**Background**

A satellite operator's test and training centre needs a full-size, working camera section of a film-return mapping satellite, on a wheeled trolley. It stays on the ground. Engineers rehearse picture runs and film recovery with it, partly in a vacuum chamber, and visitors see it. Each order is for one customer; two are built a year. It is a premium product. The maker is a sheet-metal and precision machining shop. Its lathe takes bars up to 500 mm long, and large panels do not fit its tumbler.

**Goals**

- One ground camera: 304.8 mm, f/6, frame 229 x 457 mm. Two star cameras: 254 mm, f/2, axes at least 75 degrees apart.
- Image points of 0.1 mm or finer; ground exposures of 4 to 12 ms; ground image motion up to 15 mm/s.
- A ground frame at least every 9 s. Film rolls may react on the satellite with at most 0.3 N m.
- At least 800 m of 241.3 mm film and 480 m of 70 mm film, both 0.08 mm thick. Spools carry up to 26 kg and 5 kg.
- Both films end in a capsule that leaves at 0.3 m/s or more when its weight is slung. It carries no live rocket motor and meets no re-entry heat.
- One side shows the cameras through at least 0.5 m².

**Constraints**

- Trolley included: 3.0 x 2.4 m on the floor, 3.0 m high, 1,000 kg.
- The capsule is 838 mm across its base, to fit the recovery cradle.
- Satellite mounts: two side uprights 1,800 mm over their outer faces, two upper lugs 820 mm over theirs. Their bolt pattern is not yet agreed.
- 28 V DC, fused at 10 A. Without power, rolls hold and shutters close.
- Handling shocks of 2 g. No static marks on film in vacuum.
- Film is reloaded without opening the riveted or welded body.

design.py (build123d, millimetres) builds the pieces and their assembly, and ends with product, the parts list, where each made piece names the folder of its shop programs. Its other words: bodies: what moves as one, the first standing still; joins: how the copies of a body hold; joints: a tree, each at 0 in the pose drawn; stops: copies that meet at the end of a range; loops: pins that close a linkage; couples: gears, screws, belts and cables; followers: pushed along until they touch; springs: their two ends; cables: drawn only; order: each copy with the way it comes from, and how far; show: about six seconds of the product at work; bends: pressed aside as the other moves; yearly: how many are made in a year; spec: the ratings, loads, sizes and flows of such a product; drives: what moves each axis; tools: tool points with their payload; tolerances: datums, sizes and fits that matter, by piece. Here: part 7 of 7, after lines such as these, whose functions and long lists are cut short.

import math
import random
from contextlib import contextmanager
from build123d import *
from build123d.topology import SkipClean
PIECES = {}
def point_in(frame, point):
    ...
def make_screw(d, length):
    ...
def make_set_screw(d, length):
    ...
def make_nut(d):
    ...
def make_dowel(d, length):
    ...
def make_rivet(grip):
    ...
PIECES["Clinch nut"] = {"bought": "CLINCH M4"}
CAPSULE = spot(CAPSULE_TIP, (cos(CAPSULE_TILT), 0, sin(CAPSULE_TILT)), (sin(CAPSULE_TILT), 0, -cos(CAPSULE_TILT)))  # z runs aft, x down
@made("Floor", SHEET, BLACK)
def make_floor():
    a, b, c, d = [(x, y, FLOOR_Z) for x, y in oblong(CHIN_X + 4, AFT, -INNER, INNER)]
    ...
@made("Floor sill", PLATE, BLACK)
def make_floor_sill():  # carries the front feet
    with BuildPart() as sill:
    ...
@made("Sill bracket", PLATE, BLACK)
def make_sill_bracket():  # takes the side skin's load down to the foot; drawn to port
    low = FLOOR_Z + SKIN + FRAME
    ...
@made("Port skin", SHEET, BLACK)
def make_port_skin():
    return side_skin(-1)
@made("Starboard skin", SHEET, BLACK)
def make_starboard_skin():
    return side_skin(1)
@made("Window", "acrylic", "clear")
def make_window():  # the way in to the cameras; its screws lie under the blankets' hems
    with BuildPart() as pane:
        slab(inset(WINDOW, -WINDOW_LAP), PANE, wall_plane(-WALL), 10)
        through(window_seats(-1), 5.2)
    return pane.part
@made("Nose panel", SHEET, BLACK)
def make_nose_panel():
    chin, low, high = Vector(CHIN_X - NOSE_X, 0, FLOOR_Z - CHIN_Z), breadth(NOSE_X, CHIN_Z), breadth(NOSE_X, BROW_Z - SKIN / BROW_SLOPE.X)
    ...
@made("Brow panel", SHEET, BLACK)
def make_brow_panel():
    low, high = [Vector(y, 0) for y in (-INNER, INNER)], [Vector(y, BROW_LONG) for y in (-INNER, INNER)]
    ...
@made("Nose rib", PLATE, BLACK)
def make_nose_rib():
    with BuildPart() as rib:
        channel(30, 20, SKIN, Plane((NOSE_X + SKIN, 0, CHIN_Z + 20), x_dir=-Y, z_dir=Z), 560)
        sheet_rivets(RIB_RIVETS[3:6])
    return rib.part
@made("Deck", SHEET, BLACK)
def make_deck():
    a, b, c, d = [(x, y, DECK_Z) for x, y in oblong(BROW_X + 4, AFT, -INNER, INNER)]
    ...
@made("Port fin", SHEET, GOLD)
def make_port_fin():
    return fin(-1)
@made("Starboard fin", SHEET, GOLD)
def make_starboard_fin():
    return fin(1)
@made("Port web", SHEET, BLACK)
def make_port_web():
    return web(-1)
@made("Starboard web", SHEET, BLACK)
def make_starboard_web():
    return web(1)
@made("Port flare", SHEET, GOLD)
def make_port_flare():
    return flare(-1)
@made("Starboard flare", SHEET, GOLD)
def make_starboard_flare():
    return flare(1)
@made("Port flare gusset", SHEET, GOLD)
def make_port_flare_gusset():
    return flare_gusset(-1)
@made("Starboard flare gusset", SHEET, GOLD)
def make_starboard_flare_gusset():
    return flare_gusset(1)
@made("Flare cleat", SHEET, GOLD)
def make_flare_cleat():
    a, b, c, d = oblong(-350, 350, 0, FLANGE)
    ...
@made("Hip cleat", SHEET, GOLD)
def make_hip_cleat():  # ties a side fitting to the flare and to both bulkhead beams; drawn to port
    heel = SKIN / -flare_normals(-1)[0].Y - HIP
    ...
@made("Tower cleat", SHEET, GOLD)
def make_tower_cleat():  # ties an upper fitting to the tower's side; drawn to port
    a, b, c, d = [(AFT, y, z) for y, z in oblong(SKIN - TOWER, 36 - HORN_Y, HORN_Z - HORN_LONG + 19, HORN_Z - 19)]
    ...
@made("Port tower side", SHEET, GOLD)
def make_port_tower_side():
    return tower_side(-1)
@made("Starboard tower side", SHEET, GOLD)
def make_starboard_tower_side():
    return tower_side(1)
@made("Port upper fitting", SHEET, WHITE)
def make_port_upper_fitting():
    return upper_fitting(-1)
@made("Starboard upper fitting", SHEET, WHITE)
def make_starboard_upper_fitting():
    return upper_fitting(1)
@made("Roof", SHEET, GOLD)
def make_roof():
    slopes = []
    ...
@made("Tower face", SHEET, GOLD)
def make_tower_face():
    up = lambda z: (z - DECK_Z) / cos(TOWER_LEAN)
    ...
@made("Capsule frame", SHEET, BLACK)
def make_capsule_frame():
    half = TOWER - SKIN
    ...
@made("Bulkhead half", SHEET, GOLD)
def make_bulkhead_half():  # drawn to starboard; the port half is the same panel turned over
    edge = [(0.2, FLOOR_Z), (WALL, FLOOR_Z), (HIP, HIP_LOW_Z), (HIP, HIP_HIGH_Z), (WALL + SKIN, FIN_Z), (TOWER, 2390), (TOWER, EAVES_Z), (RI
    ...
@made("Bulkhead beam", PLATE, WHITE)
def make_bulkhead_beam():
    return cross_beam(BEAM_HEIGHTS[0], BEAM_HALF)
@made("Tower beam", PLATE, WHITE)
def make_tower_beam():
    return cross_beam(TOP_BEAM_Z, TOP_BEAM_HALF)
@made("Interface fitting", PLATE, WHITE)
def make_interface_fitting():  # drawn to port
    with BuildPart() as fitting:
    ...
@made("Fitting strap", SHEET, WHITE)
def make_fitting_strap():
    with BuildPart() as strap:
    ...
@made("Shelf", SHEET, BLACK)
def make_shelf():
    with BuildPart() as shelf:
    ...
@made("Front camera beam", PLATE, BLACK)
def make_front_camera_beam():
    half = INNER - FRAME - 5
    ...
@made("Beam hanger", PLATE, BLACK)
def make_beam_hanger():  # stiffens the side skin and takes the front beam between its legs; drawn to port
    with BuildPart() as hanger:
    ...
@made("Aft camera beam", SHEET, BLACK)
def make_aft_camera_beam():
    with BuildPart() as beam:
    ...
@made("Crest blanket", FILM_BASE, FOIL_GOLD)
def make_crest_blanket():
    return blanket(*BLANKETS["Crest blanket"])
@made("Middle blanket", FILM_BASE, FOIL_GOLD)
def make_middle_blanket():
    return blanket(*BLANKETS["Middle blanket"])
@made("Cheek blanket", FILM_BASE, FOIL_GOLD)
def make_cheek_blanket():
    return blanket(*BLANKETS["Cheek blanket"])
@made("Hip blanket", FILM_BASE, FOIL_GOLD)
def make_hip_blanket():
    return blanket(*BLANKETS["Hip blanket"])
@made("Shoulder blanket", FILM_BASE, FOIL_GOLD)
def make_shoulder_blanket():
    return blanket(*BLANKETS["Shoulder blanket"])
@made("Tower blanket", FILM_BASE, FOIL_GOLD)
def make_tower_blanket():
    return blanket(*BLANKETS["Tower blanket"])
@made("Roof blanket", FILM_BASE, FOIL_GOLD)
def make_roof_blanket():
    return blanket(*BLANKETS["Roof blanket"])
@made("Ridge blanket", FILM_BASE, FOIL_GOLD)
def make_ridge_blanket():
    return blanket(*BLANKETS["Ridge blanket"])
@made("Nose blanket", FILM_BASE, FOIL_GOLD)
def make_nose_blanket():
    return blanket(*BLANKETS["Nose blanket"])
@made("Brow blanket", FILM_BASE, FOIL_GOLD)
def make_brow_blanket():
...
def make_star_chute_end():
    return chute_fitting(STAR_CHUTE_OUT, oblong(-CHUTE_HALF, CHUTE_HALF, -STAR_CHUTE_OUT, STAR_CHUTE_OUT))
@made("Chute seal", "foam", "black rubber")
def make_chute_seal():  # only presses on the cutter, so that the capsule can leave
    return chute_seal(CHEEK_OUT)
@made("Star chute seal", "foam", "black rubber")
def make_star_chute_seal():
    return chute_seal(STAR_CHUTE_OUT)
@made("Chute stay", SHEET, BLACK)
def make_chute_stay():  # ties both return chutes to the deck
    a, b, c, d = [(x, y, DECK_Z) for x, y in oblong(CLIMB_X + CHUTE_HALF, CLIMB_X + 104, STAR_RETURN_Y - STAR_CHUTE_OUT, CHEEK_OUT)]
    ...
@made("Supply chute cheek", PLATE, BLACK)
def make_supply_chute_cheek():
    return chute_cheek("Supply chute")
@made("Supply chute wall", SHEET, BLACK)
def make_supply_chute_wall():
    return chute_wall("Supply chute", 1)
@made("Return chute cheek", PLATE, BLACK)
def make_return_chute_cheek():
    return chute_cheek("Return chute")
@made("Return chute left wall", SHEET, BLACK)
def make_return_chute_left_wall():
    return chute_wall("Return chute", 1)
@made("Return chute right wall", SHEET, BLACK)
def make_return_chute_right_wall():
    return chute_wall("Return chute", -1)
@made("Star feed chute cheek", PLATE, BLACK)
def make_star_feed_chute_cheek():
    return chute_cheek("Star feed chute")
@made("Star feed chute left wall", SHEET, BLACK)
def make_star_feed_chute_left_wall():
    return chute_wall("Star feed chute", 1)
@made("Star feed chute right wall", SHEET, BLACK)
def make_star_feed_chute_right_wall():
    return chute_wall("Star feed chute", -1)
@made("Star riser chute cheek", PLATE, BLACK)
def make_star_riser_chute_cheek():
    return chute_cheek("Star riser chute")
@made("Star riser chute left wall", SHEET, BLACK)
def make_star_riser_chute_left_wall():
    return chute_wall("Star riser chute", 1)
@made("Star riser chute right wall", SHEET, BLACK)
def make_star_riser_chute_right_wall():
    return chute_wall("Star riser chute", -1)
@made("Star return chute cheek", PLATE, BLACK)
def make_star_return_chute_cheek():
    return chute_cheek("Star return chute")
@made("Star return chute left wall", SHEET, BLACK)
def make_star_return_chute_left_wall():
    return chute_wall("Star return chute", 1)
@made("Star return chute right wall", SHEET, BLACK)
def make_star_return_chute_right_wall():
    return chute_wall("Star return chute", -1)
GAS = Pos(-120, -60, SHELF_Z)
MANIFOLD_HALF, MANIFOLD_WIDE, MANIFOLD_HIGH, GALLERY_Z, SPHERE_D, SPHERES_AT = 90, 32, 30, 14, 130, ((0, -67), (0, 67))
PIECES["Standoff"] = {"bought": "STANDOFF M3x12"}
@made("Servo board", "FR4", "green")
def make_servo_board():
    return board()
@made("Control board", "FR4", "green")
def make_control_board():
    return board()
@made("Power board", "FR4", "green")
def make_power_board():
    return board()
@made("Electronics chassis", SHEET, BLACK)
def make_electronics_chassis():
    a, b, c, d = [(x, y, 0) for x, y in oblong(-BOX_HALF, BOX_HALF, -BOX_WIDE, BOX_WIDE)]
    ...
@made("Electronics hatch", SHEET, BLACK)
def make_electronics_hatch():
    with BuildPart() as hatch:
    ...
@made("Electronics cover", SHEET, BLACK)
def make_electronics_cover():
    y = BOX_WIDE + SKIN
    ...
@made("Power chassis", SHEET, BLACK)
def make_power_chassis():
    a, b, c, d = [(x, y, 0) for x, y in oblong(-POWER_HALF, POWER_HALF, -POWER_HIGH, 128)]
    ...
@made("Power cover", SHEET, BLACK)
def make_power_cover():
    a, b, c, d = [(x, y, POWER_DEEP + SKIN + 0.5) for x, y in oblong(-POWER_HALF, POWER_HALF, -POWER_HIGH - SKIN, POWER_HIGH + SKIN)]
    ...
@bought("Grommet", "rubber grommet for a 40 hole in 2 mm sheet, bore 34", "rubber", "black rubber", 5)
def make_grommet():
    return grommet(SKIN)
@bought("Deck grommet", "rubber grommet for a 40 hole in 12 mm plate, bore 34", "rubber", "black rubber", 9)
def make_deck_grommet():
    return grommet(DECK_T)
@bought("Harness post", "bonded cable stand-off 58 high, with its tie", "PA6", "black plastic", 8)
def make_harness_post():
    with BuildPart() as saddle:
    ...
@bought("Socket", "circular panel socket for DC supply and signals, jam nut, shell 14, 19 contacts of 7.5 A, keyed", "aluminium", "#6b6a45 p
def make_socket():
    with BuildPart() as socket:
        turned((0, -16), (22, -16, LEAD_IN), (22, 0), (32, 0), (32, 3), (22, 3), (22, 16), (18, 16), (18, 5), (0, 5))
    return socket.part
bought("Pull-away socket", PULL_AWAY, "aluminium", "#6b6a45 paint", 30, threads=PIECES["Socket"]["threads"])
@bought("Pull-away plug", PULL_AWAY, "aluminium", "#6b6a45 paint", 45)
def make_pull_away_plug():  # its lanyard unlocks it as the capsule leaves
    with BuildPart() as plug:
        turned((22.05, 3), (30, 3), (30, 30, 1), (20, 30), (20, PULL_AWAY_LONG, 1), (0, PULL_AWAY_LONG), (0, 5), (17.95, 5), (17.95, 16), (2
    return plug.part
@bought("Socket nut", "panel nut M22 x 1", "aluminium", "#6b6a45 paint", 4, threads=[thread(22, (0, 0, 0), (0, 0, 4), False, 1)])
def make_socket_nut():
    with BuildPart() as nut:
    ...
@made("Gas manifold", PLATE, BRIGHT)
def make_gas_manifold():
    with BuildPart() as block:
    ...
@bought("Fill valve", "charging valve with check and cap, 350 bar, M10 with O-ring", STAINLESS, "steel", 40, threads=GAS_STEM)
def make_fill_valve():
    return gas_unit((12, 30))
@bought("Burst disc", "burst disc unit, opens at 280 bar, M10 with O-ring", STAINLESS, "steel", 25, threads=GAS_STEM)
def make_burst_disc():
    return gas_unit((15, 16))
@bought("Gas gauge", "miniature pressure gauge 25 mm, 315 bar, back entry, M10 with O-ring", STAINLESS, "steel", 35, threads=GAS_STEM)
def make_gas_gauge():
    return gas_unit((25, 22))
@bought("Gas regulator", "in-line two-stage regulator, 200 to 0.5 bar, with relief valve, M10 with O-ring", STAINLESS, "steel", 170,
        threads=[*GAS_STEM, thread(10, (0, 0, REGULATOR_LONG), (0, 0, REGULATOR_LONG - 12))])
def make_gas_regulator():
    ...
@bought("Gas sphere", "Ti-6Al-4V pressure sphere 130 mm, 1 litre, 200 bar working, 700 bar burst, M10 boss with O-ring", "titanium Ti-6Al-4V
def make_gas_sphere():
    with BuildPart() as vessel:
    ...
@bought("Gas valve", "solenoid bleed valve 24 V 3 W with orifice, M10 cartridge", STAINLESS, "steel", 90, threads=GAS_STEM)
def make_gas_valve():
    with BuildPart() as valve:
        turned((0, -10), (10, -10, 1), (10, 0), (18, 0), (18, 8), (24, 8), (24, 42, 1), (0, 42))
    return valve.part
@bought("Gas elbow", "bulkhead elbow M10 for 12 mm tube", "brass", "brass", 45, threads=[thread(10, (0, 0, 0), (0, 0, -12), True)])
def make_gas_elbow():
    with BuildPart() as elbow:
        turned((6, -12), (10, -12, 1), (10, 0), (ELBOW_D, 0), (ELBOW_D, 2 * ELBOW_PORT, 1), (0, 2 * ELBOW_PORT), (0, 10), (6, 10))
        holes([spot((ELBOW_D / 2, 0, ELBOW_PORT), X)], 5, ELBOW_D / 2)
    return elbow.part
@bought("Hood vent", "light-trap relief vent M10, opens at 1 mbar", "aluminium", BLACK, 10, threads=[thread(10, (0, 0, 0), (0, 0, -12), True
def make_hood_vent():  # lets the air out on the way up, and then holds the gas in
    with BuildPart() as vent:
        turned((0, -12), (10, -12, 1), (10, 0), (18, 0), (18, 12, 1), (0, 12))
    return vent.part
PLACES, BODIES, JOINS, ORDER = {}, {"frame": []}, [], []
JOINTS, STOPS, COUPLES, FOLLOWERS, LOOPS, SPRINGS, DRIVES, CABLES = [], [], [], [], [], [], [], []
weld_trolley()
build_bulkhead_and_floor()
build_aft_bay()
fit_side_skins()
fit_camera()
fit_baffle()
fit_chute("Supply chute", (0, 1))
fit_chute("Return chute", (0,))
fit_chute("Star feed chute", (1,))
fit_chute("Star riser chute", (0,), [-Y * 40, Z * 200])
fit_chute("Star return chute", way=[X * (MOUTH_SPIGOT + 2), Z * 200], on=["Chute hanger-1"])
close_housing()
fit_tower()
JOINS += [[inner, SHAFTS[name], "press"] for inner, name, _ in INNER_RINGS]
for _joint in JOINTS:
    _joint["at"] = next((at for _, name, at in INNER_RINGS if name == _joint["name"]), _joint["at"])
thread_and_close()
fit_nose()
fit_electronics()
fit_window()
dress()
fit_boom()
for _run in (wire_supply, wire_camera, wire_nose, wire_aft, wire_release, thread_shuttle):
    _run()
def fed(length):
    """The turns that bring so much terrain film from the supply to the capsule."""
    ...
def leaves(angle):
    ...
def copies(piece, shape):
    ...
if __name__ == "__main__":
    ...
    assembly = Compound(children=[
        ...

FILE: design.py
        *copies("Screw M5x35", make_screw(5, 35)),  # Screw M5x35
        *copies("Set screw M6x10", make_set_screw(6, 10)),  # Set screw M6x10
        *copies("Set screw M8x10", make_set_screw(8, 10)),  # Set screw M8x10
        *copies("Screw M5x30", make_screw(5, 30)),  # Screw M5x30
        *copies("Screw M8x35", make_screw(8, 35)),  # Screw M8x35
        *copies("Nut M4", make_nut(4)),  # Nut M4
        *copies("Nut M6", make_nut(6)),  # Nut M6
        *copies("Rivet 4x8", make_rivet(8)),  # Rivet 4x8
        *copies("Dowel 3x10", make_dowel(3, 10)),  # Dowel 3x10
        *copies("Dowel 4x16", make_dowel(4, 16)),  # Dowel 4x16
        *copies("Dowel 4x24", make_dowel(4, 24)),  # Dowel 4x24
        *copies("Dowel 4x28", make_dowel(4, 28)),  # Dowel 4x28
        *copies("Dowel 4x30", make_dowel(4, 30)),  # Dowel 4x30
        *copies("Dowel 6x24", make_dowel(6, 24)),  # Dowel 6x24
        *copies("Dowel 6x32", make_dowel(6, 32)),  # Dowel 6x32
    ])

product = {
    "name": "Mapping camera module on its trolley",
    "yearly": 2,
    "pieces": PIECES,
    "bodies": BODIES,
    "joins": JOINS,
    "joints": JOINTS,
    "stops": STOPS,
    "couples": COUPLES,
    "followers": FOLLOWERS,
    "loops": LOOPS,
    "springs": SPRINGS,
    "bends": [["Flexure-2", "Flexure block-2"], ["Flexure-2", "Flexure clamp-4"]],
    "drives": DRIVES,
    "tolerances": {
        "together": [  # each pair is clamped together and aligned; its dowel holes are then drilled and reamed through both, and the two stay a matched set
            *[["Shutter housing", mate] for mate in ("Shutter lid", "Star mount")],
            *[["Lens head", mate] for mate in ("Rear lens cell", "Camera deck")],
            *[["Camera deck", mate] for mate in ("Transport plate", "Flexure block")],
            *[[leaf, mate] for leaf in ("Flexure", "Flexure clamp") for mate in ("Flexure block", "Platen frame")],
            ["Flexure", "Flexure clamp"],
            *[[deck, mate] for deck in ("Star deck", "Lower star deck") for mate in ("Lens board", "Star mount")],
            ["Lens board", "Star barrel"],
            *[["Spindle collar", f"{film} take-up spindle"] for film in FILMS],
        ],
    },
    "tools": [{"on": f"{film} wound film-1", "at": list(point_in(CAPSULE * TAKE_UPS[film], (0, 0, FILMS[film][0] / 2))), "payload_kg": kg} for film, kg in (("Terrain", 26), ("Star", 5))],

    # Supply: 28 V DC, 10 A from the satellite at the starboard inner socket, on two contacts a pole; commands, time word and stop loop at the port inner one.
    # The satellite fires the film cutter, and then the four separation bolts, through the starboard outer one. The port outer one is for ground test, and is drawn unwired
    # Power board: 10 A fuse and stop relay. Its switched 28 V drive rail, and a 1 A logic rail that stays live, run on the red bus (1.5 mm2) from board to board; each makes its own 5 V.
    # Opening the stop loop drops the relay: the drives lose their rail, the two spring brakes set and the three pawls fall in.
    # Seven servo boards of four 3.6 A bridges; each lead carries its load's pair, and its encoder or thermistor:
    # 1 doors, hood heater, shutter motor; 2 capping torquer, both oven heaters, transport heater, platen lock; 3 compensation, press, shuttle, transport;
    # 4 star leaves; 5 star transport, star press, star supply and its brake; 6 safety shutter, terrain supply and its brake, gas valve;
    # 7 both winders and their pawls, through the capsule's pull-away plug.
    # Control board: shutter and compensation encoders, two pairs of fiducial lamps, the terrain data block, both star data blocks, sun sensor.
    # Each circuit is single; roll sizes are worked out from the encoders, not felt by arms
    "cables": CABLES,
    "order": ORDER,
    "show": [
        {"move": {"port door": DOOR_SWING, "starboard door": DOOR_SWING, "fast disc": 540, "shuttle": 80, **leaves(LEAF_OPEN), **fed(90)}, "seconds": 1.3},
        {"move": {"press cam": 180, "star cam": 180, "fast disc": 1080, "shuttle": 40, **fed(170)}, "seconds": 1.2},
        {"move": {"compensation": 180, "capping shutter": CAPPING_SWING, "fast disc": 1620, "shuttle": 0, **leaves(LEAF_OPEN - 90), **fed(250)}, "seconds": 1.2},
        {"move": {"compensation": 360, "capping shutter": 0, "press cam": 360, "star cam": 360, "fast disc": 2160, "shuttle": -40, **leaves(LEAF_OPEN), **fed(330)}, "seconds": 1.2},
        {"move": {"star transport": 978, "star supply": -112, "star take-up": -195, "fast disc": 2700, "shuttle": 0, "safety shutter": SAFETY_SWING, "port door": 0, "starboard door": 0, **fed(489)}, "seconds": 2.7},
    ],
    "spec": {
        "grams": 850000,
        "volts": 28,
        "flows": [{"of": "nitrogen", "bar": 200, "in": list(point_in(GAS, (*SPHERES_AT[0], 17))), "out": list(point_in(GAS, (-20, 0, GALLERY_Z))), "bore": 6}],  # from the spheres to the regulator
    },
}
